Our mapping crews photograph farmland in strips and carry their kit by car. We need an electric flying-wing survey drone that one person throws by hand, that flies on its autopilot and that lands on its belly.

1. Volume: 60 a year.
2. Camera: our 300 g camera looks straight down. Its body is 72 x 54 x 30 mm. The lens is 48 mm across and 18 mm long, with an M46 x 0.75 filter thread. A 1/4-20 socket sits in a 72 x 30 mm side, 15 mm from the lens face. At cruise, at most a fifth of the propeller's vertical shake may reach it.
3. Flight time: 0.7 hours at 14 m/s or faster on one of our packs (14.8 V, 5 Ah, 138 x 44 x 36 mm, 500 g). Peak power is 590 W.
4. Launch: at most 3.2 kg ready to fly, stalling below 12 m/s. The propeller stays at least 150 mm from the throwing hand.
5. Flight loads: 4 g in gusts and pull-ups, and full control up to 30 m/s.
6. Landing: on grass, with up to 10 g forward on everything inside. The lens must not touch the ground.
7. Size: span at most 1.8 m, length at most 0.8 m. It comes apart so that each piece lies on a 0.9 x 0.8 m boot floor.
8. Field work: packs are changed without tools. The wings go on with one hand tool.
9. Environment: dust, dew and wet grass. Water that gets in must run out again.
10. Cost: at most €900 to make, without camera, pack, motor and electronics.
11. Maker: a small model and prototype workshop. It has no lay-up room for glass or carbon, and its printer's chamber takes nothing longer than 380 mm.

**Design reasoning**

**How much wing a hand launch needs**

At the 3.2 kg limit the weight is 31.4 N. With a usable lift coefficient of 0.85, a 12 m/s stall needs 31.4 / (0.61 x 144 x 0.85) = 0.42 m². I take a span of 1,603 mm over the winglet screws. The chord of the fixed wing runs from 357 mm at the root to 169 mm at the tip. With elevons and the strip through the pod, that gives about 0.465 m².

The mass budget is 2.4 kg. Counting cables, paint and glue, I expect up to 2.75 kg, to be weighed. At 2.75 kg the stall comes out near 10.6 m/s.

The pack holds 74 Wh. Using 85% of it over 0.7 h leaves 90 W for cruise at 16 m/s. I estimate that this is enough, but only a flight will show it.

**Layout choices**

| Question | Chosen | Alternative | Why it loses |
|---|---|---|---|
| Propeller | one, behind the wing | one on the nose | it would lead the slide, so that stones and tufts strike its hub and shaft head-on |
| Wing core | hollowed foam | solid foam | 4.4 litres at 150 kg/m³ is 0.66 kg a wing, 1.3 kg of the 3.2 kg allowed |
| Wing skin | formed film | glass and epoxy | the maker has no lay-up room |
| Wing joint | two tubes | one tube | the wing would pitch about it, held only by its root screw and rear plate |
| Elevon drive | a servo in each wing | servos in the pod | a moving linkage would have to be coupled at the root at every assembly |
| Pod | printed nylon | injection moulding | a mould at some €30,000 adds €500 to each aircraft of the first year |

**Balancing without a tail**

I estimate the neutral point at y = 240, measured aft from the root datum, and the mean chord at 300 mm. The centre of mass belongs at y = 218: (240 - 218) / 300 = 7% margin.

The motor sits behind that point, so the pack goes into the nose, centred at y = 51. The camera follows at y = 151. Brass discs on a stud beside the pack trim the rest. Two notches in the belly skid show where to balance the aircraft.

**A wing that is light and still takes 4 g**

Each wing has an upper and a lower foam core, hollowed from inside to a lining of 1.6 mm at the root and 1.3 mm at the tip. Foam webs stay at 18, 41 and 66% of the chord. Polycarbonate film, 0.25 mm after forming, covers the cores. A 3 mm carbon rod lies under each skin at 18%.

- **Root.** Half the weight at the centre of the panel's area gives 15.7 N x 0.33 m x 4 = 21 N m. By stiffness, the 12 x 10 mm carbon joiner takes 79% of it and the 8 x 6 mm one the rest. The larger sees 16.4 N m / 88 mm³ = 187 MPa, against some 600 MPa in compression for a unidirectional carbon tube.
- **Outboard of the joiners.** About 10.5 N m remains. The rods are 28 mm apart there, so each carries at most some 375 N over 7.1 mm², or 53 MPa.

An M4 screw at each root stops the wing from sliding off. A laminate plate on its rear edge enters a slot in the tail and keeps the edge in line.

**Elevon torque**

Each elevon is 600 mm long, with a chord of 49 to 27 mm. At 30 m/s the dynamic pressure is 551 Pa. Over 0.023 m², acting 19 mm behind the hinge, that is 0.24 N m.

A standard servo is rated at 0.33 N m and stalls at 1 N m. Its 11 mm arm drives an 18 mm horn on a hinge line swept 15.6°, a ratio of 1.58 at neutral and more at both ends of the ±20° travel. That gives 0.52 N m, and I rate the drive at 0.49 N m. Friction has only that 6%, but the air load leaves half the rating free.

At stall the pushrod carries 1 / 0.011 = 91 N at neutral, and about 110 N at full travel, where the arm has turned by 33°. Bare 1.8 mm wire of this length buckles at about 21 N, so a 4 mm carbon tube is glued over it.

**Propeller and motor**

590 W at 14.8 V is 40 A, within a 50 A controller. An 800 rpm/V motor gives 0.012 N m per ampere, close to 0.43 N m at peak after losses. It drives a fixed 280 mm propeller directly and runs on two 5 mm ball bearings. The structure is laid out for 25 N of thrust, which presses an aluminium cross and a plywood firewall against the tail cone; four screws in inserts hold them there.

**Keeping the camera still and off the ground**

The cradle stands on four hollow silicone balls of 1 N/mm. With 0.33 kg on them it bounces at √(4,000 / 0.33) / 2π = 17.5 Hz. The foam collar round the lens raises this to perhaps 22 Hz. The propeller cruises at 85 turns a second or more, so about a tenth of its vertical shake should pass. Two posts catch the cradle in a landing.

The lens looks out of a well through a screw-in filter, whose rim lies 12 mm above the skid's sole.

**Pieces, materials and processes**

| Pieces | Material | Process | What it asks of the shape |
|---|---|---|---|
| Pod shell, tail cone, hatches | PA12 | nylon powder printing, painted | 1.2 mm walls; a 415 mm pod is split at 331 mm to fit the chamber |
| Cradle, servo mounts, notch edges, horns, pitot sleeve | PA12 | nylon powder printing | seats with 0.4 to 0.5 mm play |
| Frames, ribs, tray, deck, firewall | plywood | laser | flat outlines, tabs and slots |
| Wing skins | polycarbonate | formed film, trimmed | 4° draft in the propeller notch |
| Wing cores | rigid foam | routed from two sides | rounded pockets |
| Elevons, hinge spars | cedar | routed | plane faces |
| Winglets | plywood | routed | bevelled edges |
| Belly skid | polycarbonate | laser | 1 mm sheet |
| Root fittings | phenolic laminate | laser | 1.5 mm sheet |
| Cooling plate, winglet nut plates | aluminium | laser, then tapped | flat plates |
| Hatch clips, trim discs | stainless steel, brass | laser | flat sheet |
| Power board | FR4 | etched, placed, varnished | two copper layers |
| Motor cross | aluminium | milled | flat bar |
| Spinner nut | aluminium | turned | left-hand M6 |
| Pushrods | stainless steel | wire with rolled threads | 1.8 mm blank for M2 |

The main bought parts are the motor, propeller, controller, servos, hinges, ball links, carbon rods and tubes, autopilot, radios, sensors, connectors and fasteners.

**Wires and hoses across a joint that comes apart**

One keyed eight-pole plug serves each wing. It hangs on slack lead and is pushed in by hand before the wing goes home. The pitot hoses end at a sensor inside the left wing, so no air line crosses the root. The pack's leads run aft as a twisted pair along the right wall, away from the compass. Each servo has its own fuse, so a short stops one elevon only.

**Assembly and service**

Frames, skid and pod sleeves go into the shell first, then the tray, camera and deck. The controller is screwed into the open tail cone, and the cone is bonded on. Board, autopilot, firewall and motor follow. Each wing is closed round its ribs and sleeves, then gets its elevon, servo and winglet.

In the field the nose hatch slides 9 mm forward and lifts off, and the main hatch then peels off its magnets. The filter unscrews from below. The controller comes out at the tail once the firewall is off.

**Check against the brief**

- Volume, 60 a year: not shown. No piece needs an injection mould, but the skins need forming moulds, and the hours for each aircraft must be set against the workshop's.
- Camera fit: met; the 72 mm body sits between rails 72.5 mm apart, the 48 mm lens in a 50 mm hole. Shake at most a fifth: to be tested; estimate a tenth.
- 0.7 h at 14 m/s: to be tested.
- 590 W peak: to be tested; on a full pack the autopilot must hold the power down.
- 3.2 kg: to be weighed; budget 2.4 kg, estimate up to 2.75 kg.
- Stall below 12 m/s: to be tested; estimate 10.6 m/s.
- Hand to propeller, 150 mm: met for the fingertips, in recesses that end 180 mm ahead of it; not shown for the rest of the hand, which may reach only 30 mm further aft. The grip must be measured, and the recesses moved forward if it reaches further.
- 4 g: joiners and rods hold by calculation; foam and glue joints are to be tested under load.
- Control to 30 m/s: torque met, 0.49 against 0.24 N m; flutter to be tested.
- 10 g landing: to be tested. The pack pulls with 49 N on hook tape and two straps.
- Lens off the ground: met on level ground, 12 mm at rest and 9.5 mm with the cradle down on its stops. A stone can still strike the filter, whose glass is to be tested.
- Span and length: met, 1,603 and about 715 mm against 1,800 and 800 mm.
- Boot floor: met; the largest piece is a wing of 758 x 666 mm, on 900 x 800 mm.
- Pack without tools, wings with one tool: met, with a 3 mm hexagon key.
- Dust and dew: to be tested. The power board is varnished, but the motor is open.
- Water running out: missed. Pod and wings have drains, but some 12 mm of water can stand behind the main and rear frames; each of these two bays needs a drain hole.
- €900: not costed; prices and working hours must be added up before release. Printed, laser-cut and routed pieces, stock carbon tube and standard servos serve it.
- Maker: printer met, with no printed piece over 331 mm against 380 mm. Lay-up open: a glass tape in epoxy closes each wing's nose. The maker must say whether he can lay it; if not, another tape has to replace it.

The main weak spot is the propeller. An upright blade reaches 78 mm below the belly, and the controller's brake doesn't choose where it stops. This stays open: a folding propeller, or a drive that parks the blades level, is needed unless the buyer agrees to carry spares, which is still to be asked. Servos and pushrods stand in the airflow, which costs some drag but keeps them easy to reach. Without the camera the balance moves aft and needs more discs.

design.py (build123d, millimetres) builds the pieces and their assembly, and ends with product, the parts list, where each made piece names the folder of its shop programs. Its other words: bodies: what moves as one, the first standing still; joins: how the copies of a body hold; joints: a tree, each at 0 in the pose drawn; holds_by: the pair that keeps a setting, or hand, or load; loops: pins that close a linkage; cables: drawn only; order: each copy with the way it comes from, and how far; show: about six seconds of the product at work; yearly: how many are made in a year; spec: the ratings, loads, sizes and flows of such a product; drives: what moves each axis; tools: tool points with their payload; balances: it walks, flies, swims or balances. Part 1 of 4:

FILE: design.py
import functools
import math
from bisect import bisect
from itertools import accumulate

from build123d import *


# Aircraft frame: x to the left tip, y aft from the root's leading edge, z up from the chord plane.
DATUM_Z = 45  # chord plane above the skid's underside
LEFT, RIGHT = 1, -1
UPPER, LOWER = 1, -1
SIDES = (LEFT, RIGHT)
FAR = 1000
ON_BASE = (Align.CENTER, Align.CENTER, Align.MIN)
HANGING = (Align.CENTER, Align.CENTER, Align.MAX)

# Wing planform and section
ROOT_X, TIP_X = 63.5, 797
NOSE_ROOT, NOSE_TIP = -2, 391  # leading edge
REAR_ROOT, REAR_TIP = 355, 560  # rear edge of the fixed wing
NOTCH_X, NOTCH_ROOT_Y, NOTCH_Y, NOTCH_R = 217, 338, 353, 12  # propeller notch
SECTION_AT = (0, 0.6, 1.5, 3, 6, 12, 20, 31, 42, 55, 70, 85, 100)  # per cent of the fixed chord; the elevon's wedge gives the reflex
SECTION = {UPPER: (0, 1.15, 1.85, 2.7, 4, 5.7, 7, 7.75, 7.7, 6.9, 5.3, 3.4, 1.5), LOWER: (0, -0.75, -1.17, -1.65, -2.35, -3.2, -3.7, -3.9, -3.75, -3.35, -2.7, -1.95, -1.2)}
FILM, SKIN = 0.3, 0.25
SKIN_SEAM = 0.15  # each skin ends this far from the chord plane and from the winglet
NOSE_TAPE_T, NOSE_TAPE_REACH = 0.1, 5  # glass tape in epoxy closes the seam along the nose, under the paint

# Pod: y, half width, belly, crown, fullness above and below, height of the widest line
POD_ROWS = [
    (-51, 2, 1, 4, 2, 2, 2.5), (-50, 6.5, -2, 7, 2, 2, 2.5), (-45, 14, -7, 13, 2.1, 2, 2.5), (-33, 23, -14, 20, 2.3, 2, 3),
    (-16, 34, -23, 28, 2.7, 2, 3), (0, 44, -29, 33, 3, 2, 4), (20, 53.5, -36, 38, 3.5, 2.2, 5), (42, 59.5, -41, 42, 4, 2.7, 6),
    (68, 61.5, -43.5, 45, 4.5, 3.3, 7), (120, 61.5, -43.5, 47, 4.4, 3.6, 8), (190, 61, -43.5, 46, 4.2, 3.6, 8), (240, 59, -41, 43.5, 4.2, 3.6, 9),
    (280, 55.5, -35, 41, 3.8, 3.5, 10), (315, 48, -26, 40, 3.8, 3.4, 12), (345, 37, -15, 39.5, 4, 3.5, 15), (372, 22, -3, 39, 4.2, 3.8, 17)]
WALL = 1.2
STUB_X, STUB_ROOF = 62.5, 2.4  # the tail cone's stubs are hollow, under a roof that is slotted for the root fittings
BLEND_Y, BLEND_Z, BLEND_H, BLEND_ROWS = 8, 0.6, 10, [(55, 9.3), (47, 12), (41, 16), (34, 20.5)]  # the stubs' noses flow into the pod: x, and reach ahead of BLEND_Y
HATCH_SEAM_Y, TAIL_SEAM_Y, TAIL_END_Y = 68, 280, 364
PRINT_PLAY, GLUE_PLAY = 0.5, 0.4  # across a loose seat in a printed piece; across a seat that glue fills
SEAM = 0.6
CHIN_Z, SILL = -7, 1.5  # the hatches part from the shell under the nose's tip and just over the wing
LIP_H, LIP_PLAY = 3, 0.3

# Inside the wing
PLY = 3
RIB_INSET = 0.15  # glue line under the skins
JOINERS = [(200, 12, 13), (266, 8, 9)]  # y, joiner's diameter, sleeve's diameter; all sleeves are bonded on one jig
TUBE_PLAY = 0.1
SPAR_D, SPAR_AT, SPAR_SINK, SPAR_WEB = 3, 18, 1.6, 5  # a carbon rod under each skin at so many per cent of the chord, with a web of foam between the two
SPAR_SEAT = (5.2, 3.2)  # in the ribs, which the rods cross aslant
HINGE_SPAR_W, HINGE_PAD_W, HINGE_PAD_L = 5, 24, 15  # the strip that closes the rear edge, and its pads under the hinges
DUCT_Y, DUCT_D, WING_DRAIN = 177, 8, (290, 212)
LINING, FLOOR_R, WINDOW_R = (1.6, 1.3), 4, 5.5  # the cores are hollowed from inside, and back the whole skin with a lining that tapers from root to tip
WEB, WEB_AT, NOSE_BAND_AT, REAR_BAND = 3, (41, 66), 4, 20  # foam left between the hollows, which run from root to tip; per cent of the chord, and the band in mm
SERVO_RIB_X, SERVO_RIB_Y = 260, (148, 284)
ROOT_RIB_HOLES = [(35, 3.5, 36, 16), (120, 7, 74, 26), (234, 5, 40, 18), (298, 2.5, 38, 8)]  # y, z, length, height
EDGE_T, NOTCH_DRAFT = 3.5, 4  # the skins wrap round a strip that closes the notch
CONNECTOR_W, CONNECTOR_H, CONNECTOR_L, CONNECTOR_Z, CONNECTOR_FLOAT = 20, 8, 9, 2, 3  # the plug hangs on its lead, and floats in the root rib

# Wing fittings
LUG_Y, LUG_Z, LUG_R, LUG_FOOT = 65, 31, 6, 19  # root screw, and the lug round it
FITTING_T = 1.5
FITTING_OUTLINE = [(43, 307), (88, 307), (101, 341), (43, 335.5)]
FITTING_SCREWS = [(70, 321), (83, 315), (89, 333)]
WINGLET_T, WINGLET_BEVEL = 1.5, 0.4
WINGLET_OUTLINE = [(386, -1), (402, -6), (440, -8), (590, -3), (665, 143), (530, 143)]
WINGLET_SCREWS = [(448, 3), (492, 3)]
NUT_PLATE_T, NUT_PLATE_W, NUT_PLATE_EYE, WINGLET_WASHER_T = 5, 4, 8, 0.5
NUT_RELIEF_L, NUT_RELIEF_PLAY = 24, 1  # the nut plate crosses a web of the upper core in a pocket
PITOT_X, PITOT_Z, PITOT_D, PITOT_Y = 276, 10, 4, (72, 134)
PITOT_SLEEVE_W, PITOT_SLEEVE_Y, PITOT_GRIP, PITOT_BLOCK = 7, (120, 148), 8, 22  # the upper core's nose is left solid over so wide a block
PITOT_SLOT_W = PITOT_SLEEVE_W + 0.2
NIPPLE_D, NIPPLE_L, NIPPLE_Y, NIPPLE_ANGLE = 2, 12, 132, 30  # the probe's own nipples: total pressure straight aft, static pressure slanting down
HOSE_D, HOSE_PITCH, HOSE_WAY_Y, HOSE_WAY_H = 3, 4.5, (140, 178), 12.5

# Elevons and their drives
ELEVON_X, ELEVON_CHORD = (218.5, 795.5), (49, 27)
ELEVON_EDGE, ELEVON_WEDGE, ELEVON_BEVEL, ELEVON_NOSE, ELEVON_THROW = 1.2, 8, 20, 0.7, 20
HINGE_X = (281, 506, 771)
HINGE_AFT, KNUCKLE_R = 1.65, 1.1  # the pins lie this far behind the wing, and one knuckle's radius under its top
LEAF_W, LEAF_L, LEAF_T, LEAF_PLAY, POCKET_R = 16, 12, 0.8, 0.3, 1.6
RIVET_D, RIVET_HEAD, RIVET_ROLL, RIVET_BORE = 2, (3.6, 0.6), (3, 0.4), 1.4  # semi-tubular rivet 2 x 5; head and rolled end: across, high
RIVET_HOLE, RIVET_PITCH, RIVET_AT = 2.1, 9, 5.5  # two rivets pass through every leaf and its wood; their heads dot the elevon's top
RIVET_WOOD, RIVET_WASHER, RIVET_ROOM = 2.4, (5, 2.2, 0.3), 3.7  # each is rolled over a washer, in a pocket underneath that reaches so far past it
HORN_X, HORN_ARM, HORN_T, HORN_FOOT = HINGE_X[0], 18, 3, (11, 8, 29, 1.5)  # foot: width, front end behind the rivets, rear end, thickness
HORN_HOLES, HORN_HOLE_D, HORN_PLATE_D, HORN_GRIP = (17, 24), 3, 11, 7  # for a screw from below and a peg
SERVO_X, SERVO_Y, SERVO_Z, SERVO_ARM = 275, 206, 24.5, 11
SERVO_L, SERVO_W, SERVO_UP, SERVO_DOWN, SERVO_AX = 40.4, 20, 10, 26.7, 10.1  # standard servo
SERVO_EARS, SERVO_EAR_T, SERVO_HOLES, SERVO_SPLINE_D, SERVO_SPLINE_TOP = 54.5, 2.5, (49.5, 10), 5.9, 15.4
SERVO_MID = SERVO_L / 2 - SERVO_AX
STAR_T, STAR_TOP, STAR_REACH = 2, 16.6, 15
BALL_D, BALL_RISE, LINK_L, LINK_GRIP, LINK_TRIM = 5, 3.8, 17, 8, 1.5  # each socket can be screwed in or out by the trim
ROD_D, ROD_WIRE_D, ROD_SLEEVE_D = 2, 1.8, 4  # the wire is the blank for rolled M2 ends
SHELF_W, SHELF_L, FLOOR_W, FLOOR_Z, MOUNT_FOOT_Z = 15, 30, 17, -6.5, -5  # on the servo mount, for the airspeed sensor and the servo's socket

# Hatch fittings
TOWER_X, TOWER_W = 52, 10  # takes the root screw
CLIP_X, CLIP_Y, CLIP_L, CLIP_W, CLIP_T, CLIP_BOSS = 38, 61, 17, 4.5, 1, 6.5
SLIDE, SLIDE_ANGLE = 9, 7  # the nose hatch is pushed aft and a little down onto its seat, and needs no tool
TONGUE_W, TONGUE_T, TONGUE_L, TONGUE_Z, KEEPER_Y, KEEPER_W, KEEPER_T, KEEPER_MAGNET = 10, 2.4, 7, 0, -36, 17, 4.5, 9
PEG_X, PEG_Y, PEG_Z, PEG_D, PEG_L, PEG_POST = 48, 60, 28, 4, 7, (2.4, 7)
MAGNET_X, MAGNET_Y, MAGNET_Z, MAGNET_D, MAGNET_H = 22, 266, 36.3, 8, 3
ANTENNA_Y, ANTENNA_Z, ANTENNA_PAD_T, SMA_D, SMA_FLATS, SMA_NUT_H = 67, 45.3, 4.5, 6.35, 7.9, 1.8  # SMA bulkhead, 1/4-36
BEAM_HALF, BEAM_Y, BLOCK_W, BLOCK_END_Y, BLOCK_KEY, BLOCK_RAMP = 33, 50, 18, 75, 1.5, 12  # under the antenna
GPS_Y, GPS_Z, GPS_SIZE = 115, 47.3, (37, 30, 8)

# Inside the pod
FRONT_FRAME_Y, MAIN_FRAME_Y, REAR_FRAME_Y = 74, 211, 253  # front faces
FRAME_INSET, RING_DEPTH, FRONT_FRAME_TOP = 4.8, 9, 20
TRAY_Z, TRAY_Y, TRAY_HALF, TRAY_WIDE, TRAY_RIBS, TRAY_SCREW_X = -16.5, (0, 122), 30, 52, (13, 116), 25
INLET_Y, INLET_Z, INLET_SIZE, INLET_PITCH, INLET_COUNT = 26, -17.5, (11, 2), 4, 7  # louvres in both flanks, under the wing and clear of the ground
DRAIN_X, DRAIN_Y, DRAIN_D = 24, (69, 108), 3
GRIP_X, GRIP_Y, GRIP_Z, GRIP_SIZE = 40, 233, -22, (34, 17)  # the launching hand's fingers push on the front wall of these recesses
BATTERY_SIZE, BATTERY_Y = (44, 138, 36), 51
TAPE_SIZE = (25, 100, 1)  # hook tape on the tray and loop tape on the pack keep it from sliding
BATTERY_Z = TRAY_Z + 2 * TAPE_SIZE[2]
STRAP_Y, STRAP_W, STRAP_T = (28, 100), 16, 1.2
BALANCE_Y, BALANCE_NOTCH = 218, 3  # the centre of mass belongs over the skid's two notches, within 7 either way: 5 to 10% of the mean chord ahead of the neutral point at y = 240
TRIM_X, TRIM_Y, TRIM_D, TRIM_T, TRIM_EAR = 36, 30, 22, 3, 13  # brass discs on a stud beside the pack; each moves the centre of mass 0.7 forward
TRIM_COUNT = 2  # with the 300 g camera; five for a flight without it, and the stud takes eight
TRIM_STUD_L, TRIM_SEAT_D = 40, 4.2  # the stud is set in epoxy and nutted to the tray on the bench, so that the lock nut cannot turn it
PACK_LEAD_D, PACK_LEAD_LAY = 4, 50  # the pack's tabs lie in the nose, and its leads run aft as a twisted pair along the right wall, far from the compass
LEAD_SEAT_D, LEAD_THROAT, FRAME_SEAT, WALL_SEAT, WALL_SEAT_L = 8.6, 7.2, (44, 4), (-55, 127, 8), 5  # the pair is pressed into a keyhole of the front frame and a clip on the wall
RADIO_X, RADIO_Y, MODEM_SIZE, RECEIVER_SIZE = 39.5, 100, (23, 40, 9), (20, 36, 8)
CAMERA_Y, CAMERA_Z, CAMERA_SIZE, LENS_D, LENS_L = 151, -12, (72, 54, 30), 48, 18
TRIPOD_D, TRIPOD_RISE = 6.35, 15  # 1/4-20 tripod thread
CRADLE_T, DAMPER_X, DAMPER_PITCH = 2, 43, 38
DAMPER_D, DAMPER_H, DAMPER_WALL = 14, 10, 1  # hollow balls of 1 N/mm: the camera bounces at 22 Hz, and the propeller cruises at 85 and more
DAMPER_FOOT, DAMPER_NECK, DAMPER_BORE, DAMPER_LIP = 8, 6, 4, (9, 1.5)  # their lips are buttoned through shelf and cradle
SHELF_X, SHELF_END = 37.5, 6  # inner edge of the dampers' shelves, and their length past the dampers
STOP_X, STOP_D, STOP_PLAY, STOP_WASHER = 46, 5.6, (1.5, 2.5, 2), (12, 4.3, 1)  # two posts catch the cradle in a landing; play sideways, down and up
SKID_T, SKID_W, SKID_Y, SKID_RING = 1, 40, (70, 236), 5
PORT_D, WELL_D, WELL_TOP, SEAL_SIZE = 58, 55, -24, (57, 45, 6)  # the lens looks out of a well, which a foam collar closes to the inside
FILTER_THREAD, FILTER_SPIGOT, FILTER_H, GLASS_D, GLASS_T = 46, 2, 3, 41, 2  # standard M46 x 0.75 filter thread
DECK_Z, DECK_Y, DECK_HALF, DECK_TAB_X, DECK_TAB_W = 15, (188, 272), 52, 28, 14
PILOT_X, PILOT_SIZE, PAD_T = 25, (44, 84, 12), 2
BOARD_X, BOARD_SIZE, BOARD_R, BOARD_HOLES, STANDOFF_H = -26, (50, 82, 1.6), 3, (42, 74), 6
XT60_X, XT60_PINS_IN, XT60_PITCH, XT60_PIN_HOLE = -7, 15, 7.2, 2.7  # on the board, from its middle and from its ends
LEAD_PLUGS = {"right servo": (9, -37), "left servo": (9, -31), "arming": (9, -25), "throttle": (10.5, 25), "camera": (19.5, 30)}  # on the board
PILOT_PLUG_X, PILOT_PLUGS = 21, {"reserve": -20, "power": -8, "outputs": 9}
SIGNAL_PLUGS = {**PILOT_PLUGS, "modem and airspeed": 21}
SWITCH_X, SWITCH_Y, SWITCH_Z, SWITCH_LEAD_AT = 33, 55, -25.5, (1, 219)
SWITCH_CASE, SWITCH_PANEL, SWITCH_WELL = (13.2, 7.9, 9.7), 2, (26, 16)  # sunk in the nose's flank, far from the launching hand and the propeller
SPIGOT_L, SPIGOT_INSET = 6, 1.8  # the pod is longer than the printer's chamber, and its tail is bonded on

# Tail and motor
TAIL_SCREW_X, TAIL_SCREW_Y = 13.5, (292, 339)
COOLER_Z, COOLER_T, ESC_SIZE = 33.5, 2, (24, 50, 11)
COOLER_PEG_D, COOLER_PEG_Y = 3, (298, 333)  # two pegs set the plate's threads under the screws
LEAD_X, LEAD_Y, GROMMET_HOLE = (-5, 0, 5), 353, 10
FIREWALL_T, FIREWALL_BORE = 4, 33.5
CROSS_T, CROSS_PILOT_H, CROSS_HOLES, CROSS_ARM_W, CROSS_HUB_D = 4, 2, (39, 28), 8, 38
MOTOR_Z, MOTOR_D, MOTOR_L = 17, 42, 44
MOTOR_HOLES = [(-9.5, 0), (9.5, 0), (0, -12.5), (0, 12.5)]  # M3 on the 19 x 25 cross
MOTOR_Y = TAIL_END_Y + FIREWALL_T + CROSS_T
PROP_Y, PROP_HUB_D, PROP_HUB_H, PROP_PITCH, PROP_ANGLE = 430, 18, 11, 178, 11
# 11 x 7 inch blade: radius, chord, thickness, sweep toward the trailing edge, rake aft
BLADE_ROWS = [(6, 10, 7, 0, 0), (20, 11, 5, 0, 0), (33, 15, 4, 0, 0), (47, 19.5, 3.2, 0, 0), (65, 19, 2.6, 0, 1.5), (85, 17.5, 2.2, 0, 4), (105, 16, 1.8, 0, 7),
              (120, 14, 1.5, 0.3, 10), (131, 10, 1.2, 1.3, 12), (137, 5.5, 0.9, 3, 13), (140, 1.5, 0.5, 4.5, 13.5)]
STUD_D, STUD_L, PROP_WASHER_T = 6, 23, 1.6  # M6 left-hand propeller stud, on which the drag tightens the nut
SPINNER_D, SPINNER_L, SPINNER_SHANK, SPINNER_TIP_D, SPINNER_THREAD, SPINNER_DRILLED, SPINNER_BAR = 13, 36, 18, 4, 12, 16, (3, 22)

# Holes
CLEAR = {2: 2.4, 3: 3.4, 4: 4.5}
INSERT_L = {2: 4, 3: 4, 4: 6}


def lead_y(x):
    return NOSE_ROOT + (NOSE_TIP - NOSE_ROOT) * (x - ROOT_X) / (TIP_X - ROOT_X)


def rear_y(x):
    return REAR_ROOT + (REAR_TIP - REAR_ROOT) * (x - ROOT_X) / (TIP_X - ROOT_X)


def chord(x):
    return rear_y(x) - lead_y(x)


def at_chord(x, percent):
    return x, lead_y(x) + chord(x) * percent / 100


@functools.cache
def profile(x, half, out=0.0, run_on=0.0):
    """The upper or lower line of the wing's section at x, from nose to rear edge, moved outward by out and continued aft by run_on per cent."""
    at, high = list(SECTION_AT), list(SECTION[half])
    slope = (high[-1] - high[-2]) / (at[-1] - at[-2])
    if run_on:
        at, high = at + [at[-1] + run_on], high + [high[-1] + slope * run_on]
    unit, steps = chord(x) / 100, [math.sqrt(a / 100) for a in at]
    points = [Vector(x, lead_y(x) + a * unit, h * unit) for a, h in zip(at, high)]
    ends = [Vector(0, 0, high[1] * unit / steps[1]), Vector(0, 1, slope) * 2 * chord(x) * steps[-1]]
    line = Edge.make_spline(points, ends, parameters=steps, scale=False)
    if out:
        ways = [Vector(line.geom_adaptor().DN(s, 1)).normalized() for s in steps]
        points = [p + Vector(0, -w.Z, w.Y) * out * half for p, w in zip(points, ways)]
        line = Edge.make_spline(points, ends, parameters=steps, scale=False)
    return line


def surface_z(x, y, half=UPPER, out=0.0):
    """Height of the wing's surface over a place in plan."""
    curve, low, high = profile(x, half, out).geom_adaptor(), 0.0, 1.0
    for _ in range(30):
        point = curve.Value(middle := (low + high) / 2)
        low, high = (middle, high) if point.Y() < y else (low, middle)
    return point.Z()


def closed(*lines, through=()):
    """A wire from one line and corners, or from two lines that are joined end to end."""
    first = lines[0]
    if through:
        return Wire([first, *Wire.make_polygon([first @ 1, *through, first @ 0], close=False).edges()])
    return Wire([*lines, *(Edge.make_line(first @ k, lines[1] @ k) for k in (0, 1) if (first @ k - lines[1] @ k).length > 1e-6)])


def lofted(wires, ruled=False):
    solid = Solid.make_loft(wires, ruled)
    return solid if solid.volume > 0 else Solid(solid.wrapped.Reversed())


def wing_solid(x0, x1, out=0.0):
    return lofted([closed(profile(x, UPPER, out), profile(x, LOWER, out)) for x in (x0, x1)], True)


def slab(x=(-FAR, FAR), y=(-FAR, FAR), z=(-FAR, FAR)):
    (x0, x1), (y0, y1), (z0, z1) = sorted(x), sorted(y), sorted(z)
    return Solid.make_box(x1 - x0, y1 - y0, z1 - z0, Plane((x0, y0, z0)))


def across(y):
    """A sketch plane across the pod at y: its x is the aircraft's, its y is up, and it faces forward."""
    return Plane.XZ.offset(-y)


def pod_section(half, belly, crown, above, below, mid):
    """An outline of the pod in the plane XY: a superellipse over the widest line, and another under it."""
    edges = []
    for high, power in ((crown - mid, above), (belly - mid, below)):
        turns = [k * math.pi / 400 for k in range(401)]
        fine = [(half * math.copysign(abs(math.cos(t)) ** (2 / power), math.cos(t)) * (k != 200), mid + high * abs(math.sin(t)) ** (2 / power) * (0 < k < 400)) for k, t in enumerate(turns)]
        run = [0, *accumulate(map(math.dist, fine, fine[1:]))]
        spots = [(bisect(run, s := run[-1] * k / 16) - 1, s) for k in range(1, 16)]
        points = [fine[0], *(Vector(fine[i]) + (Vector(fine[i + 1]) - Vector(fine[i])) * ((s - run[i]) / (run[i + 1] - run[i])) for i, s in spots), fine[-1]]
        ways = [Vector(0, math.copysign(run[-1] / 16, way * high)) for way in (1, -1)]
        edges.append(Edge.make_spline(points, ways, parameters=list(range(17)), scale=False))
    return Wire(edges)


@functools.cache
def pod_rows(wall=0.0, count=40):
    """Rows at steps that grow toward the tail, on curves through POD_ROWS that never overshoot, moved inward by wall."""
    pairs = list(zip(POD_ROWS, POD_ROWS[1:]))
    steps = [math.hypot(b[0] - a[0], b[1] - a[1]) for a, b in pairs]
    rates = [[(v - u) / h for u, v in zip(a, b)] for (a, b), h in zip(pairs, steps)]
    slopes = [rates[0], *([2 * p * q / (p + q) if p * q > 0 else 0 for p, q in zip(a, b)] for a, b in zip(rates, rates[1:])), rates[-1]]
    rows = []
    for i in range(count):
        share = i / (count - 1)
        s, k = sum(steps) * share * (1 + share) / 2, 0
        while k < len(steps) - 1 and s > steps[k]:
            s, k = s - steps[k], k + 1
        t, h = s / steps[k], steps[k]
        rows.append([(1 + 2 * t) * (1 - t) ** 2 * a + t * (1 - t) ** 2 * h * p + t * t * (3 - 2 * t) * b + t * t * (t - 1) * h * q for a, b, p, q in zip(*pairs[k], slopes[k], slopes[k + 1])])
    moved = []
    for i, row in enumerate(rows):
        before, after = rows[max(i - 1, 0)], rows[min(i + 1, count - 1)]
        leans = [math.atan2(way * (after[j] - before[j]), after[0] - before[0]) for j, way in ((1, 1), (2, -1), (3, 1))]
        back = max(math.sin(max(leans)), 0)
        side, under, over = (wall * (1 - back * math.sin(a)) / math.cos(a) for a in leans)
        moved.append((row[0] + wall * back, row[1] - side, row[2] + under, row[3] - over, *row[4:]))
    return moved


@functools.cache
def pod_body(wall=0.0):
    return lofted([across(y) * pod_section(*row) for y, *row in pod_rows(wall)])


def pod_row(y, wall=0.0):
    rows = pod_rows(wall, 200)
    k = bisect([row[0] for row in rows], y)
    share = (y - rows[k - 1][0]) / (rows[k][0] - rows[k - 1][0])
    return [a + (b - a) * share for a, b in zip(rows[k - 1], rows[k])]


def pod_z(x, y, half=UPPER, wall=0.0):
    """Height of the pod's crown or belly over a place in plan."""
    _, wide, belly, crown, above, below, mid = pod_row(y, wall)
    end, power = (crown, above) if half == UPPER else (belly, below)
    return mid + (end - mid) * (1 - (abs(x) / wide) ** power) ** (1 / power)


@functools.cache
def over_sill(lift=0.0):
    """All that lies above the parting between shell and hatches, raised by lift."""
    line = profile(ROOT_X, UPPER, SILL).moved(Pos(-ROOT_X - 100, 0, lift))
    front, back = line @ 0, line @ 1
    corners = [(-100, back.Y, 100), (-100, -100, 100), (-100, -100, CHIN_Z + lift), (-100, front.Y + CHIN_Z / 2, CHIN_Z + lift)]
    return Solid.extrude(Face(closed(line, through=corners)), (200, 0, 0))


@functools.cache
def stubs():
    """The root section, carried through the pod."""
    outline = closed(profile(ROOT_X, UPPER, SKIN), profile(ROOT_X, LOWER, SKIN)).moved(Pos(-ROOT_X - STUB_X, 0, 0))
    return Solid.extrude(Face(outline), (2 * STUB_X, 0, 0)) & slab(y=(-FAR, NOTCH_ROOT_Y))


def stub_room():
    """The hollow in the tail cone's stubs."""
    outline = closed(profile(ROOT_X, UPPER, SKIN).moved(Pos(0, 0, -STUB_ROOF)), profile(ROOT_X, LOWER, SKIN).moved(Pos(0, 0, -STUB_ROOF)))
    above = Solid.extrude(Face(outline.moved(Pos(WALL - ROOT_X - STUB_X, 0, 0))), (2 * (STUB_X - WALL), 0, 0))
    return above & stubs().moved(Pos(0, 0, WALL)) & slab(y=(TAIL_SEAM_Y + 4, NOTCH_ROOT_Y - WALL))


@functools.cache
def stub_blends():
    with BuildPart() as blend:
        for x, reach in BLEND_ROWS:
            with BuildSketch(Plane.YZ.offset(x)), Locations((BLEND_Y, BLEND_Z)):
                Ellipse(reach, BLEND_H / 2)
        loft()
        mirror(about=Plane.YZ)
    return blend.part


def frame_at(origin, x_dir=(1, 0, 0), z_dir=(0, 0, 1), side=LEFT):
    """A place given on the left of the aircraft, or its twin on the right."""
    o, x, z = Vector(origin), Vector(x_dir), Vector(z_dir)
    return Location(Plane((side * o.X, o.Y, o.Z), (x.X, side * x.Y, side * x.Z), (side * z.X, z.Y, z.Z)))


def outboard(x, y, z, side):
    """A place whose z points toward the wing tip."""
    return frame_at((x, y, z), (0, 1, 0), (1, 0, 0), side)


def aft(y, x=0, z=0):
    """On the motor's axis or beside it, with z pointing aft."""
    return Location(Plane((x, y, MOTOR_Z + z), (1, 0, 0), (0, 1, 0)))


def section_face(y, wall=0.0):
    """The pod's section at y, drawn in the plane XY."""
    return Face(pod_section(*pod_row(y, wall)[1:]))


def clip_place(side):
    """The hatch screw's seat, square to the nose hatch."""
    top = lambda dx, dy: Vector(CLIP_X + dx, CLIP_Y + dy, pod_z(CLIP_X + dx, CLIP_Y + dy))
    along, aft = top(1, 0) - top(-1, 0), top(0, 1) - top(0, -1)
    normal = along.cross(aft).normalized()
    return frame_at(top(0, 0) + normal * 0.2, along.normalized(), normal, side)


def switch_place():
    """The floor of the switch's well."""
    return outboard(SWITCH_X, SWITCH_Y, SWITCH_Z, LEFT)


def slide_place(x, y, z):
    """A place on the nose hatch's seat; its y is the way that the hatch goes home."""
    return Pos(x, y, z) * Rot(-SLIDE_ANGLE, 0, 0)


KEEPER_PLACE = slide_place(0, KEEPER_Y, TONGUE_Z)
KEEPER_MAGNETS = [KEEPER_PLACE * Pos(0, 0, KEEPER_MAGNET) * Rot(turn, 0, 0) for turn in (-90, 90)]  # in the keeper, and in the hatch
PEG_PLACES = [slide_place(side * PEG_X, PEG_Y, PEG_Z) for side in SIDES]


def insert_hole(size):
    """Seat of a heat-set insert under the present locations, with room for the screw's tip."""
    Cylinder((size + 1) / 2, INSERT_L[size] + 1.5, align=HANGING, mode=Mode.SUBTRACT)


def tower(side, play=0.0):
    """The post that takes a root screw; with play, the room that it needs under a hatch."""
    with BuildPart() as post:
        with BuildSketch(Plane.YZ.offset(side * (TOWER_X - play))):
            with Locations((LUG_Y, LUG_Z)):
                Circle(TOWER_W / 2 + play)
                Rectangle(TOWER_W + 2 * play, 12, align=HANGING[1:])
        extrude(amount=side * (ROOT_X - TOWER_X + 2 * play))
    return post.part


def skid_outline():
    with BuildSketch() as skid:
        with Locations((0, sum(SKID_Y) / 2)):
            SlotOverall(SKID_Y[1] - SKID_Y[0], SKID_W, rotation=90)
        with Locations((0, CAMERA_Y)):
            Circle(PORT_D / 2 + SKID_RING)
    return skid.sketch


DAMPER_SEAT_Z = CAMERA_Z - CRADLE_T - DAMPER_H
DAMPERS = [(side * DAMPER_X, CAMERA_Y + k * DAMPER_PITCH / 2) for side in SIDES for k in (-1, 1)]
STOPS, STOP_TOP = [(side * STOP_X, CAMERA_Y) for side in SIDES], CAMERA_Z + STOP_PLAY[2]
SKID_Z = SKID_T - DATUM_Z
TRAY_SCREWS = [(side * TRAY_SCREW_X, y) for side in SIDES for y in TRAY_RIBS]
WELLS = [(switch_place(), SWITCH_WELL, SWITCH_PANEL), *[(outboard(GRIP_X, GRIP_Y, GRIP_Z, side), GRIP_SIZE, WALL) for side in SIDES]]  # floor, size, thickness of the floor


def hatch_lip():
    """Stands inside the hatches along both sills."""
    zone = slab(y=(14, TAIL_SEAM_Y - SPIGOT_L - 3), z=(10, 40))
    with BuildPart() as lip:
        add(pod_body(WALL / 2) & zone)
        add(pod_body(2 * WALL + LIP_PLAY), mode=Mode.SUBTRACT)
        add(over_sill(-LIP_H), mode=Mode.INTERSECT)
        add(over_sill(LIP_H), mode=Mode.SUBTRACT)
        add(over_sill(-0.2) - pod_body(WALL + LIP_PLAY), mode=Mode.SUBTRACT)
    return lip.part


def keeper():
    """A flared slot for the nose hatch's tongue behind a trough that leads to it, and the seat of a magnet."""
    wide, high, floor = TONGUE_W + 2 * LIP_PLAY, TONGUE_T + 2 * LIP_PLAY, -TONGUE_T / 2 - LIP_PLAY
    with BuildPart() as block:
        with BuildSketch(Plane.XZ):
            with Locations((0, KEEPER_MAGNET)):
                Circle(MAGNET_D / 2 + 1.5)
            with Locations((0, KEEPER_MAGNET - 2)):
                Rectangle(KEEPER_W, 30, align=HANGING[1:])
            Rectangle(wide, high, mode=Mode.SUBTRACT)
        extrude(amount=-KEEPER_T)
        for y, flare in ((0, 1.5), (2.5, 0)):
            with BuildSketch(across(y)), Locations((0, floor)):
                Rectangle(wide + 2 * flare, high + flare / 1.5, align=ON_BASE[1:])
        loft(mode=Mode.SUBTRACT)
        with BuildSketch(Plane.XZ), Locations((0, floor)):
            Polygon(*[(side * x, z) for side in SIDES for x, z in ((wide / 2, 0), (KEEPER_W / 2 - 1, 2.2), (KEEPER_W / 2, 2.2), (KEEPER_W / 2, 0), (wide / 2, -1.5))[::-side]], align=None)
        extrude(amount=SLIDE - 1)
        with Locations(Location((0, 0, KEEPER_MAGNET), (-90, 0, 0))):
            Cylinder((MAGNET_D + PRINT_PLAY) / 2, MAGNET_H, align=ON_BASE, mode=Mode.SUBTRACT)
    return block.part


def peg_socket():
    """A flared eye on a tower for one of the nose hatch's pegs, behind a V trough that leads to it."""
    bore, half = PEG_D / 2 + LIP_PLAY, TOWER_X - PEG_X + 0.5
    vee = bore * math.sqrt(2)
    with BuildPart() as eye:
        with Locations((0, PRINT_PLAY, 0)):
            Box(2 * half, PEG_L - 1, 2 * half, align=(Align.CENTER, Align.MIN, Align.CENTER))
        with Locations(Location(across(PRINT_PLAY))):
            CounterSinkHole(bore, bore + 1.2, PEG_L, 60)
        with BuildSketch(across(PRINT_PLAY)):
            flank = [(2, -half), (half, -2), (half, half - 1 - vee), (half - 1, half - 1 - vee)]
            Polygon(*flank, (0, -vee), *[(-x, z) for x, z in flank[::-1]], align=None)
        extrude(amount=SLIDE + PRINT_PLAY)
    return eye.part


def shell_ribs():
    """What the shell carries on its inside, ending within its wall."""
    with BuildPart() as ribs:
        for y, top in ((FRONT_FRAME_Y, FRONT_FRAME_TOP), (MAIN_FRAME_Y, DECK_Z - PLY - 1), (REAR_FRAME_Y, DECK_Z - PLY - 1)):  # rings for the frames
            with BuildSketch(across(y)):
                Rectangle(140, 100)
                add(section_face(y, RING_DEPTH), mode=Mode.SUBTRACT)
                split(bisect_by=Plane.XZ.offset(-top), keep=Keep.TOP)
            extrude(amount=WALL)
        for y in TRAY_RIBS:  # bearers of the battery tray, with an air way
            with BuildSketch(across(y + WALL / 2)):
                with Locations((0, TRAY_Z - PLY)):
                    Rectangle(2 * TRAY_SCREW_X, 40, align=HANGING[1:])
                with Locations((0, (TRAY_Z - PLY + pod_z(0, y, LOWER)) / 2)):
                    SlotOverall(30, 8, mode=Mode.SUBTRACT)
            extrude(amount=WALL)
        backing = [INLET_Y + k * INLET_PITCH * INLET_COUNT / 2 for k in (-1, 1)], [INLET_Z + k * (INLET_SIZE[0] / 2 + 1.5) for k in (-1, 1)]
        add(slab((-STUB_X, STUB_X), *backing) - pod_body(2 * WALL + LIP_PLAY))  # the louvres' slats are thicker than the wall
        for side in SIDES:  # the dampers' shelf, and across it a rib that carries the post and stops the cradle's drop
            add(slab((side * SHELF_X, side * STUB_X), [CAMERA_Y + k * (DAMPER_PITCH / 2 + SHELF_END) for k in (-1, 1)], (DAMPER_SEAT_Z - CRADLE_T, DAMPER_SEAT_Z)))
            add(slab((side * SHELF_X, side * STUB_X), [CAMERA_Y + k * STOP_D / 4 for k in (-1, 1)], (-DATUM_Z, CAMERA_Z - CRADLE_T - STOP_PLAY[1])))
        with Locations(*[(x, y, DAMPER_SEAT_Z) for x, y in STOPS]):
            Cylinder(STOP_D / 2, STOP_TOP - DAMPER_SEAT_Z, align=ON_BASE)
        with BuildSketch(across(WALL_SEAT[1])), Locations(WALL_SEAT[::2]):  # clip for the pack's leads
            Circle(LEAD_SEAT_D / 2 + WALL)
            Rectangle(LEAD_SEAT_D, LEAD_SEAT_D, align=(Align.MAX, Align.CENTER))
            Circle(LEAD_SEAT_D / 2, mode=Mode.SUBTRACT)
            Rectangle(LEAD_THROAT, LEAD_SEAT_D, align=ON_BASE[1:], mode=Mode.SUBTRACT)
        extrude(amount=WALL_SEAT_L / 2, both=True)
        with Locations(*[(x, y, TRAY_Z - PLY) for x, y in TRAY_SCREWS]):
            Cylinder(2.8, 30, align=HANGING)
        with Locations((0, CAMERA_Y, SKID_Z)):
            Cone(PORT_D / 2 + WALL, WELL_D / 2 + WALL, WELL_TOP - SKID_Z, align=ON_BASE)
        for side in SIDES:
            for y, _, sleeve in JOINERS:
                with Locations(outboard(STUB_X, y, 0, side)):
                    Cylinder(sleeve / 2 + 1.5, 12, align=HANGING)
            with Locations(outboard(STUB_X, DUCT_Y, CONNECTOR_Z, side)):
                Box(CONNECTOR_W + 3, CONNECTOR_H + 3, CONNECTOR_L - 1, align=HANGING)
        for place, sizes, floor in WELLS:
            with BuildSketch(Plane(place).offset(-floor)):
                SlotOverall(*(size + 2 * WALL for size in sizes))
            extrude(amount=STUB_X / 2)
        with BuildSketch(Plane(switch_place()).offset(-SWITCH_PANEL)):  # rim that keys the switch's case
            Rectangle(*(size + PRINT_PLAY + 2 * WALL for size in SWITCH_CASE[:2]))
            Rectangle(*(size + PRINT_PLAY for size in SWITCH_CASE[:2]), mode=Mode.SUBTRACT)
        extrude(amount=-2)
        add(KEEPER_PLACE * keeper())
        with BuildSketch(across(TAIL_SEAM_Y)):  # collar for the tail cone's spigot
            with Locations((0, 12)):
                Rectangle(140, 60, align=HANGING[1:])
            add(section_face(TAIL_SEAM_Y, SPIGOT_INSET - LIP_PLAY), mode=Mode.SUBTRACT)
        extrude(amount=SPIGOT_L)
        add(pod_body(WALL / 2), mode=Mode.INTERSECT)
    return ribs.part


def make_pod_shell():
    with BuildPart() as shell:
        add(pod_body())
        add(stubs())
        add(stub_blends())
        extrude(Pos(0, 0, SKID_Z) * skid_outline(), 8)
        add(slab(y=(TAIL_SEAM_Y, FAR)), mode=Mode.SUBTRACT)
        add(pod_body(WALL), mode=Mode.SUBTRACT)
        add(over_sill(), mode=Mode.SUBTRACT)
        add(hatch_lip())
        add(shell_ribs())
        add([place * peg_socket() for place in PEG_PLACES])
        for side in SIDES:
            add(tower(side))
            with Locations(outboard(ROOT_X, LUG_Y, LUG_Z, side)):
                insert_hole(4)
            with Locations(outboard(STUB_X, DUCT_Y, CONNECTOR_Z, side)):
                Box(CONNECTOR_W + GLUE_PLAY, CONNECTOR_H + GLUE_PLAY, 2 * CONNECTOR_L + 2, mode=Mode.SUBTRACT)
            for y, _, sleeve in JOINERS:
                with Locations(outboard(STUB_X, y, 0, side)):
                    CounterSinkHole((sleeve + GLUE_PLAY) / 2, sleeve / 2 + 0.7, 16)
        with Locations(*[(x, y, DAMPER_SEAT_Z) for x, y in DAMPERS]):
            Cylinder(DAMPER_NECK / 2, CRADLE_T, align=HANGING, mode=Mode.SUBTRACT)
        with Locations(*[(x, y, STOP_TOP) for x, y in STOPS]):
            Cylinder(1.15, 10, align=HANGING, mode=Mode.SUBTRACT)
        with Locations(*[(x, y, TRAY_Z - PLY) for x, y in TRAY_SCREWS]):
            Hole(0.85, 7.5)
        with Locations((0, CAMERA_Y, SKID_Z)):  # camera well
            Cone(PORT_D / 2, WELL_D / 2, WELL_TOP - WALL - SKID_Z, align=ON_BASE, mode=Mode.SUBTRACT)
            Cylinder(LENS_D / 2 + 2, WELL_TOP - SKID_Z, align=ON_BASE, mode=Mode.SUBTRACT)
        for side in SIDES:
            with BuildSketch(Plane(outboard(TRAY_HALF, INLET_Y, INLET_Z, side))):  # air inlets
                with GridLocations(INLET_PITCH, 1, INLET_COUNT, 1):
                    SlotOverall(*INLET_SIZE, rotation=90)
            extrude(amount=STUB_X / 2, mode=Mode.SUBTRACT)
        with Locations(*[(side * DRAIN_X, y, SKID_Z) for side in SIDES for y in DRAIN_Y]):  # drains beside the skid
            Cylinder(DRAIN_D / 2, 6, align=ON_BASE, mode=Mode.SUBTRACT)
        for place, sizes, _ in WELLS:  # well of the main switch and finger recesses
            with BuildSketch(Plane(place)):
                SlotOverall(*sizes)
            extrude(amount=STUB_X / 2, mode=Mode.SUBTRACT)
        with Locations(switch_place()):
            Cylinder(3 + PRINT_PLAY / 2, 2 * SWITCH_PANEL + 2, mode=Mode.SUBTRACT)
    return shell.part


def fitting_plane():
    """The wing's top under the root fitting, on the left."""
    a, b, c = (Vector(x, y, surface_z(x, y, UPPER, SKIN + 0.03)) for x, y in FITTING_SCREWS)
    normal = (b - a).cross(c - a).normalized()
    return Plane(a, Vector(normal.Z, 0, -normal.X), normal)


def on_fitting(x, y):
    plane = fitting_plane()
    o, n = plane.origin, plane.z_dir
    return Vector(x, y, o.Z - (n.X * (x - o.X) + n.Y * (y - o.Y)) / n.Z)


TAIL_SCREWS = [(side * TAIL_SCREW_X, y) for side in SIDES for y in TAIL_SCREW_Y]
CROSS_SCREWS = [(i * CROSS_HOLES[0] / 2, k * CROSS_HOLES[1] / 2) for i in (-1, 1) for k in (-1, 1)]


def tail_seat(y):
    return round(pod_z(0, y) + 0.2, 1)


def magnet_arms():
    """They reach forward under the main hatch, from ribs under the tail cone's roof."""
    floor, root = MAGNET_Z - MAGNET_H - WALL, TAIL_SEAM_Y + 14
    outline = [(MAGNET_Y, floor), (TAIL_SEAM_Y + 2, floor), (root, MAGNET_Z + 2.5), (root, 45), (TAIL_SEAM_Y + 0.5, 45), (TAIL_SEAM_Y + 0.5, MAGNET_Z + 2),
               (TAIL_SEAM_Y - SPIGOT_L + 0.5, MAGNET_Z + 2), (TAIL_SEAM_Y - SPIGOT_L + 0.5, MAGNET_Z), (MAGNET_Y, MAGNET_Z)]
    with BuildPart() as arms:
        for side in SIDES:
            with BuildSketch(Plane.YZ.offset(side * MAGNET_X)):
                Polygon(*outline, align=None)
            extrude(amount=3.5, both=True)
            with Locations((side * MAGNET_X, MAGNET_Y, MAGNET_Z)):
                Cylinder(MAGNET_D / 2 + 1.5, MAGNET_H + WALL, align=HANGING)
                Cylinder((MAGNET_D + PRINT_PLAY) / 2, MAGNET_H, align=HANGING, mode=Mode.SUBTRACT)
        add(pod_body(WALL / 2), mode=Mode.INTERSECT)
    return arms.part


def make_tail_cone():
    bore = SPIGOT_INSET + WALL
    with BuildPart() as cone:
        add(pod_body())
        add(stubs())
        add(slab(y=(TAIL_SEAM_Y, TAIL_END_Y)), mode=Mode.INTERSECT)
        add(pod_body(WALL) & slab(y=(TAIL_SEAM_Y + 2, TAIL_END_Y - 2.5)), mode=Mode.SUBTRACT)
        add(stub_room(), mode=Mode.SUBTRACT)
        extrude(across(TAIL_SEAM_Y) * section_face(TAIL_SEAM_Y, SPIGOT_INSET), SPIGOT_L, dir=(0, -1, 0))  # spigot
        extrude(across(TAIL_SEAM_Y + 3) * section_face(TAIL_SEAM_Y, bore), SPIGOT_L + 4, dir=(0, -1, 0), mode=Mode.SUBTRACT)
        extrude(across(TAIL_END_Y) * section_face(TAIL_END_Y, 4), 4, dir=(0, -1, 0), mode=Mode.SUBTRACT)
        with Locations(*[aft(TAIL_END_Y, x, z) for x, z in CROSS_SCREWS]):  # bosses for the screws through cross and firewall
            Cylinder(4.5, 7, align=HANGING)
            insert_hole(3)
        add(magnet_arms())
        for side in SIDES:
            (inner, front), (_, rear) = FITTING_OUTLINE[0], FITTING_OUTLINE[2]
            a, b = on_fitting(inner, front - 0.5), on_fitting(inner, rear)
            with BuildSketch(Plane.YZ.offset(side * (inner - 0.5))):  # slot for the root fitting's inner end
                Polygon((a.Y, a.Z - PRINT_PLAY), (b.Y, b.Z - PRINT_PLAY), (b.Y, b.Z + FITTING_T + 0.9), (a.Y, a.Z + FITTING_T + 0.9), align=None)
            extrude(amount=side * 25, mode=Mode.SUBTRACT)
        for x, y in TAIL_SCREWS:
            with Locations((x, y, COOLER_Z)):
                Cylinder(2.8, tail_seat(y) - COOLER_Z, align=ON_BASE)
                Cylinder(CLEAR[2] / 2, 12, align=ON_BASE, mode=Mode.SUBTRACT)
        for y in COOLER_PEG_Y:
            with Locations((0, y, COOLER_Z - 1)):
                Cylinder(COOLER_PEG_D / 2, pod_z(0, y) - WALL / 2 - COOLER_Z + 1, align=ON_BASE)
                Cone(COOLER_PEG_D / 3, COOLER_PEG_D / 2, 0.7, align=HANGING)
        with BuildSketch(Plane.XY.offset(COOLER_Z)):  # hole for the grommet of the motor leads
            with Locations((0, LEAD_Y)):
                Circle(GROMMET_HOLE / 2)
        extrude(amount=10, mode=Mode.SUBTRACT)
        with BuildSketch():  # air outlets
            with Locations((0, 326)), GridLocations(12, 1, 3, 1):
                SlotOverall(30, 6, rotation=90)
        extrude(amount=-40, mode=Mode.SUBTRACT)
    return cone.part


def hatch_skin(y0, y1):
    with BuildPart() as skin:
        add(pod_body() & slab(y=(y0, y1)))
        add(pod_body(WALL), mode=Mode.SUBTRACT)
        add(over_sill(0.1), mode=Mode.INTERSECT)
        for side in SIDES:
            add(tower(side, 0.4), mode=Mode.SUBTRACT)
    return skin.part


def tongue():
    """Fills the nose hatch's tip, holds its magnet, and tapers aft into the keeper."""
    with BuildPart() as block:
        with BuildSketch(Plane.XZ):
            with Locations((0, KEEPER_MAGNET)):
                Circle(MAGNET_D / 2 + 1.5)
            with Locations((0, -TONGUE_T / 2)):
                Rectangle(TONGUE_W, KEEPER_MAGNET, align=ON_BASE[1:])
        extrude(amount=20)
        with Locations(Location((0, 0, KEEPER_MAGNET), (90, 0, 0))):
            Cylinder((MAGNET_D + PRINT_PLAY) / 2, MAGNET_H, align=ON_BASE, mode=Mode.SUBTRACT)
        for y, wide, high, drop in ((0, TONGUE_W, TONGUE_T, 0), (TONGUE_L / 2, TONGUE_W, TONGUE_T, 0), (TONGUE_L, TONGUE_W / 2, 1, 0.2)):
            with BuildSketch(across(y)), Locations((0, -drop)):
                Rectangle(wide, high)
        loft(ruled=True)
    return block.part


def peg():
    """A pointed peg under a post from the nose hatch's roof."""
    thick, long = PEG_POST
    with BuildPart() as post:
        with BuildSketch():
            Polygon((0, -long), (PEG_D / 2, -long), (PEG_D / 2, PEG_L / 2), (PEG_D / 5, PEG_L), (0, PEG_L), align=None)
        revolve(axis=Axis.Y)
        Box(thick, long, 20, align=(Align.CENTER, Align.MAX, Align.MIN))
    return post.part


def make_nose_hatch():
    with BuildPart() as hatch:
        add(hatch_skin(-FAR, HATCH_SEAM_Y - SEAM / 2))
        add((stub_blends() & over_sill(0.1)) - pod_body(WALL / 2))
        for side in SIDES:  # the notches are open aft, so that the hatch slides off the posts
            add(slab((side * (TOWER_X - 0.4), side * FAR), (LUG_Y, FAR), (0, LUG_Z + TOWER_W / 2 + 0.4)), mode=Mode.SUBTRACT)
        for fitting in (KEEPER_PLACE * tongue(), *[place * peg() for place in PEG_PLACES]):
            add(fitting & pod_body(WALL / 2))
        with Locations(*[clip_place(side) for side in SIDES]):  # the clips stay on the nose hatch, and slide over the main hatch's edge
            Cylinder(3, CLIP_BOSS, align=HANGING)
            insert_hole(2)
        add((slab((-BEAM_HALF, BEAM_HALF), (BEAM_Y, HATCH_SEAM_Y - SEAM / 2), (25, FAR)) & pod_body(WALL / 2)) - pod_body(2 * WALL + LIP_PLAY))  # beam between the clips
        add(slab((-BLOCK_W / 2, BLOCK_W / 2), (BEAM_Y + 2, BLOCK_END_Y), (ANTENNA_Z - ANTENNA_PAD_T - BLOCK_KEY, FAR)) & pod_body(WALL + LIP_PLAY))  # block under the antenna
        with Locations(Location((0, HATCH_SEAM_Y + SEAM / 2, pod_z(0, HATCH_SEAM_Y) - WALL - LIP_PLAY), (-BLOCK_RAMP, 0, 0))):  # its ramp leads under the main hatch
            Box(BLOCK_W + 2, 10, 4, align=(Align.CENTER, Align.MIN, Align.MIN), mode=Mode.SUBTRACT)
        with Locations((0, ANTENNA_Y, ANTENNA_Z)):
            Cylinder(SMA_D / 2 + 1.8, ANTENNA_PAD_T, align=HANGING)
            Cylinder((SMA_D + PRINT_PLAY) / 2, 20, mode=Mode.SUBTRACT)
        with BuildSketch(Plane((0, ANTENNA_Y, ANTENNA_Z - ANTENNA_PAD_T))):  # key for the socket's hexagon
            RegularPolygon((SMA_FLATS + PRINT_PLAY) / 2, 6, major_radius=False)
        extrude(amount=-BLOCK_KEY, mode=Mode.SUBTRACT)
    return hatch.part

def make_main_hatch():
    with BuildPart() as hatch:
        add(hatch_skin(HATCH_SEAM_Y + SEAM / 2, TAIL_SEAM_Y - SEAM))
        with Locations((0, ANTENNA_Y, ANTENNA_Z)):
            Cylinder(SMA_D / 2 + 1.8 + PRINT_PLAY, 10, mode=Mode.SUBTRACT)
        with BuildSketch(Plane.XY.offset(GPS_Z)):  # flat seat of the satellite module
            with Locations((0, GPS_Y)):
                RectangleRounded(GPS_SIZE[0] - 2, GPS_SIZE[1] - 2, 3)
        extrude(amount=-1.3)
        with Locations((0, GPS_Y, GPS_Z)):
            Cylinder(4, 10, mode=Mode.SUBTRACT)
        with BuildPart():  # magnets' bosses
            with Locations(*[(side * MAGNET_X, MAGNET_Y, MAGNET_Z) for side in SIDES]):
                Cylinder(MAGNET_D / 2 + 1.5, 10, align=ON_BASE)
                Cylinder((MAGNET_D + PRINT_PLAY) / 2, MAGNET_H, align=ON_BASE, mode=Mode.SUBTRACT)
            add(pod_body(WALL / 2), mode=Mode.INTERSECT)
    return hatch.part


def make_hatch_clip():
    reach = HATCH_SEAM_Y - CLIP_Y + 0.5
    with BuildPart() as clip:
        with BuildSketch():
            with Locations((0, reach)):
                RectangleRounded(CLIP_L, CLIP_W, 1)
            with Locations((0, reach / 2)):
                Rectangle(4.5, reach)
            Circle(2.8)
            Circle(CLEAR[2] / 2, mode=Mode.SUBTRACT)
        extrude(amount=CLIP_T)
    return clip.part


def make_front_frame():
    """A U that carries the battery tray."""
    with BuildPart() as frame:
        with BuildSketch() as outline:
            add(section_face(FRONT_FRAME_Y, FRAME_INSET))
            split(bisect_by=Plane.XZ.offset(-FRONT_FRAME_TOP), keep=Keep.TOP)
            with Locations((0, TRAY_Z - PLY)):
                RectangleRounded(2 * TRAY_HALF + 8, 80, 3, align=ON_BASE[1:], mode=Mode.SUBTRACT)
            with Locations((0, -29)):
                SlotOverall(56, 9, mode=Mode.SUBTRACT)
            with Locations(*[(side * FRAME_SEAT[0], FRAME_SEAT[1]) for side in SIDES]):  # a keyhole for the pack's leads in each cheek, so that the frame fits either way round
                Circle(LEAD_SEAT_D / 2, mode=Mode.SUBTRACT)
                with Locations((0, FRONT_FRAME_TOP - FRAME_SEAT[1])):
                    Trapezoid(LEAD_THROAT + 2, FRONT_FRAME_TOP - FRAME_SEAT[1], 86, align=ON_BASE[1:], rotation=180, mode=Mode.SUBTRACT)
        extrude(amount=PLY)
    return frame.part


def deck_frame(y):
    """A frame under the avionics deck, with two tabs and two windows."""
    top, keel = DECK_Z - PLY, pod_z(0, y, LOWER)
    with BuildPart() as frame:
        with BuildSketch():
            add(section_face(y, FRAME_INSET))
            split(bisect_by=Plane.XZ.offset(-top), keep=Keep.TOP)
            with Locations((0, top)), GridLocations(2 * DECK_TAB_X, 1, 2, 1):
                Rectangle(DECK_TAB_W, 2 * PLY)
            with Locations((0, (top + keel + 6) / 2)), GridLocations(44, 1, 2, 1):
                RectangleRounded(38, top - keel - 21, 11, mode=Mode.SUBTRACT)
        extrude(amount=PLY)
    return frame.part


def make_main_frame():
    return deck_frame(MAIN_FRAME_Y)


def make_rear_frame():
    return deck_frame(REAR_FRAME_Y + PLY)


def make_battery_tray():
    """Screwed down, so that its straps are threaded and renewed on the bench."""
    front, rear, step = *TRAY_Y, FRONT_FRAME_Y + PLY + 0.3
    with BuildPart() as tray:
        with BuildSketch() as outline:
            half = [(TRAY_HALF - 6, front), (TRAY_HALF, front + 12), (TRAY_HALF, step), (TRAY_WIDE, step), (TRAY_WIDE, rear)]
            Polygon(*half, *[(-x, y) for x, y in half[::-1]], align=None)
            fillet(outline.vertices(), 2)
            SlotCenterPoint((TRIM_X - TRIM_EAR / 4, TRIM_Y), (TRIM_X, TRIM_Y), TRIM_EAR)  # ear for the trim weights
            with Locations((TRIM_X, TRIM_Y)):
                Circle(TRIM_SEAT_D / 2, mode=Mode.SUBTRACT)
            with Locations(*[(side * (BATTERY_SIZE[0] + PLY) / 2, y) for side in SIDES for y in STRAP_Y]):
                RectangleRounded(PLY, STRAP_W + 4, 1, mode=Mode.SUBTRACT)
            with Locations(*TRAY_SCREWS):
                Circle(1.25, mode=Mode.SUBTRACT)
        extrude(amount=PLY)
    return tray.part


def make_trim_weight():
    with BuildPart() as weight:
        Cylinder(TRIM_D / 2, TRIM_T, align=ON_BASE)
        Hole(CLEAR[4] / 2)
    return weight.part


DECK_MID = sum(DECK_Y) / 2
BOARD_SCREWS = [(BOARD_X + i * BOARD_HOLES[0] / 2, DECK_MID + k * BOARD_HOLES[1] / 2) for i in (-1, 1) for k in (-1, 1)]


def make_avionics_deck():
    with BuildPart() as deck:
        with BuildSketch():
            with Locations((0, DECK_MID)):
                RectangleRounded(2 * DECK_HALF, DECK_Y[1] - DECK_Y[0], 3)
            with Locations(*[(side * DECK_TAB_X, y + PLY / 2) for side in SIDES for y in (MAIN_FRAME_Y, REAR_FRAME_Y)]):
                Rectangle(DECK_TAB_W + GLUE_PLAY, PLY + GLUE_PLAY, mode=Mode.SUBTRACT)
            with Locations(*[(x, (MAIN_FRAME_Y + PLY + REAR_FRAME_Y) / 2) for x in (BOARD_X, PILOT_X)]):
                RectangleRounded(30, 27, 6, mode=Mode.SUBTRACT)
            with Locations(*BOARD_SCREWS):
                Circle(CLEAR[3] / 2, mode=Mode.SUBTRACT)
            with Locations(SWITCH_LEAD_AT):  # passes the switch lead's plug
                Circle(4, mode=Mode.SUBTRACT)
        extrude(amount=PLY)
    return deck.part


def make_belly_skid():
    with BuildPart() as skid:
        with BuildSketch():
            add(skid_outline())
            with Locations((0, CAMERA_Y)):
                Circle(PORT_D / 2 + 0.5, mode=Mode.SUBTRACT)
            with Locations(*[(side * SKID_W / 2, BALANCE_Y) for side in SIDES]):  # marks of the balance point
                RegularPolygon(BALANCE_NOTCH, 4, mode=Mode.SUBTRACT)
        extrude(amount=SKID_T)
    return skid.part


def make_camera_cradle():
    """About the lens's axis."""
    wide, long, _ = CAMERA_SIZE
    with BuildPart() as cradle:
        with BuildSketch():
            with Locations((0, CRADLE_T / 2)):
                RectangleRounded(2 * DAMPER_X + 10, long + CRADLE_T, 4)
            with GridLocations(2 * STOP_X, 1, 2, 1):
                Circle(STOP_D / 2 + STOP_PLAY[0] + 2.5)
                Circle(STOP_D / 2 + STOP_PLAY[0], mode=Mode.SUBTRACT)
            Circle(LENS_D / 2 + 1, mode=Mode.SUBTRACT)
            with GridLocations(2 * DAMPER_X, DAMPER_PITCH, 2, 2):
                Circle(DAMPER_NECK / 2, mode=Mode.SUBTRACT)
        extrude(amount=-CRADLE_T)
        with BuildSketch(across(long / 2)):  # back wall for the tripod screw
            Trapezoid(wide, TRIPOD_RISE + 8, 50, align=ON_BASE[1:])
            with Locations((0, TRIPOD_RISE)):
                Circle(3.4, mode=Mode.SUBTRACT)
        extrude(amount=-CRADLE_T)
        with GridLocations(wide + CRADLE_T + PRINT_PLAY, 1, 2, 1):  # side rails
            Box(CRADLE_T, long - 2, 4, align=ON_BASE)
        chamfer([e for e in cradle.edges().filter_by(Axis.Y) if abs(e.center().Z - 4) < 1e-3], 0.6)
    return cradle.part


def make_firewall():
    """About the motor's axis; it comes off with the cross, and lets the controller out."""
    with BuildPart() as wall:
        with BuildSketch():
            add(Pos(0, -MOTOR_Z) * section_face(TAIL_END_Y + 1))
            Circle(FIREWALL_BORE / 2, mode=Mode.SUBTRACT)
            with Locations(*CROSS_SCREWS):
                Circle(CLEAR[3] / 2, mode=Mode.SUBTRACT)
        extrude(amount=FIREWALL_T)
    return wall.part


CROSS_PILOT_D, CROSS_BORE, CROSS_SEAT_D, CROSS_BLEND_R = FIREWALL_BORE - 0.5, 10, 6, 3.5


def make_motor_cross():
    """The motor's face is z = 0; the pilot that enters the firewall is on top."""
    reach, slant = math.hypot(*CROSS_HOLES), math.degrees(math.atan2(*CROSS_HOLES[::-1]))
    with BuildPart() as cross:
        with BuildSketch() as outline:
            Circle(CROSS_HUB_D / 2)
            for way in (-1, 1):
                SlotCenterToCenter(reach, CROSS_ARM_W, rotation=way * slant)
            fillet([v for v in outline.vertices() if abs(math.hypot(v.X, v.Y) - CROSS_HUB_D / 2) < 1e-3 and abs(v.Y) > 1], CROSS_BLEND_R)
        extrude(amount=CROSS_T)
        Cylinder(CROSS_PILOT_D / 2, CROSS_T + CROSS_PILOT_H, align=ON_BASE)
        chamfer(cross.edges().group_by(Axis.Z)[-1], 0.4)
        with Locations(*MOTOR_HOLES, *CROSS_SCREWS):
            Hole(CLEAR[3] / 2)
        with Locations(*[(x, y, CROSS_T) for x, y in MOTOR_HOLES]):
            Cylinder(CROSS_SEAT_D / 2, CROSS_PILOT_H, align=ON_BASE, mode=Mode.SUBTRACT)
        Hole(CROSS_BORE / 2)
    return cross.part


def make_cooling_plate():
    """Carries the motor controller."""
    pitch = TAIL_SCREW_Y[1] - TAIL_SCREW_Y[0]
    with BuildPart() as plate:
        with BuildSketch():
            RectangleRounded(2 * TAIL_SCREW_X + 7, pitch + 7, 3)
            with GridLocations(2 * TAIL_SCREW_X, pitch, 2, 2):
                Circle(1, mode=Mode.SUBTRACT)
            with Locations(*[(0, y - ESC_Y) for y in COOLER_PEG_Y]):
                Circle(CLEAR[COOLER_PEG_D] / 2, mode=Mode.SUBTRACT)
        extrude(amount=COOLER_T)
    return plate.part


SPINNER_OGIVE_R = ((SPINNER_L - SPINNER_SHANK) ** 2 + ((SPINNER_D - SPINNER_TIP_D) / 2) ** 2) / (SPINNER_D - SPINNER_TIP_D)


def make_spinner_nut():
    """A bullet nut, M6 left-hand, with a cross hole for a tommy bar."""
    r, core = SPINNER_D / 2, (STUD_D - 1) / 2
    with BuildPart() as nut:
        with BuildSketch(Plane.XZ):
            with BuildLine():
                Polyline((SPINNER_TIP_D / 2, SPINNER_L), (0, SPINNER_L), (0, SPINNER_DRILLED + core / math.tan(math.radians(59))), (core, SPINNER_DRILLED), (core, SPINNER_THREAD),
                         (STUD_D / 2, SPINNER_THREAD), (STUD_D / 2, 0), (r - 0.4, 0), (r, 0.4), (r, SPINNER_SHANK))
                TangentArc((r, SPINNER_SHANK), (SPINNER_TIP_D / 2, SPINNER_L), tangent=(0, 1))
            make_face()
        revolve(axis=Axis.Z)
        with Locations((0, 0, SPINNER_BAR[1])):
            Cylinder(SPINNER_BAR[0] / 2, 2 * SPINNER_D, rotation=(0, 90, 0), mode=Mode.SUBTRACT)
    return nut.part


XT60_PINS = [(XT60_X + i * XT60_PITCH / 2, k * (BOARD_SIZE[1] / 2 - XT60_PINS_IN)) for k in (-1, 1) for i in (-1, 1)]


def make_power_board():
    """Latching main switch, fuses, current shunt, and the regulators of servos, avionics and camera."""
    with BuildPart() as board:
        with BuildSketch():
            RectangleRounded(*BOARD_SIZE[:2], BOARD_R)
            with GridLocations(*BOARD_HOLES, 2, 2):
                Circle(1.6, mode=Mode.SUBTRACT)
            with Locations(*XT60_PINS):
                Circle(XT60_PIN_HOLE / 2, mode=Mode.SUBTRACT)
        extrude(amount=BOARD_SIZE[2])
    return board.part
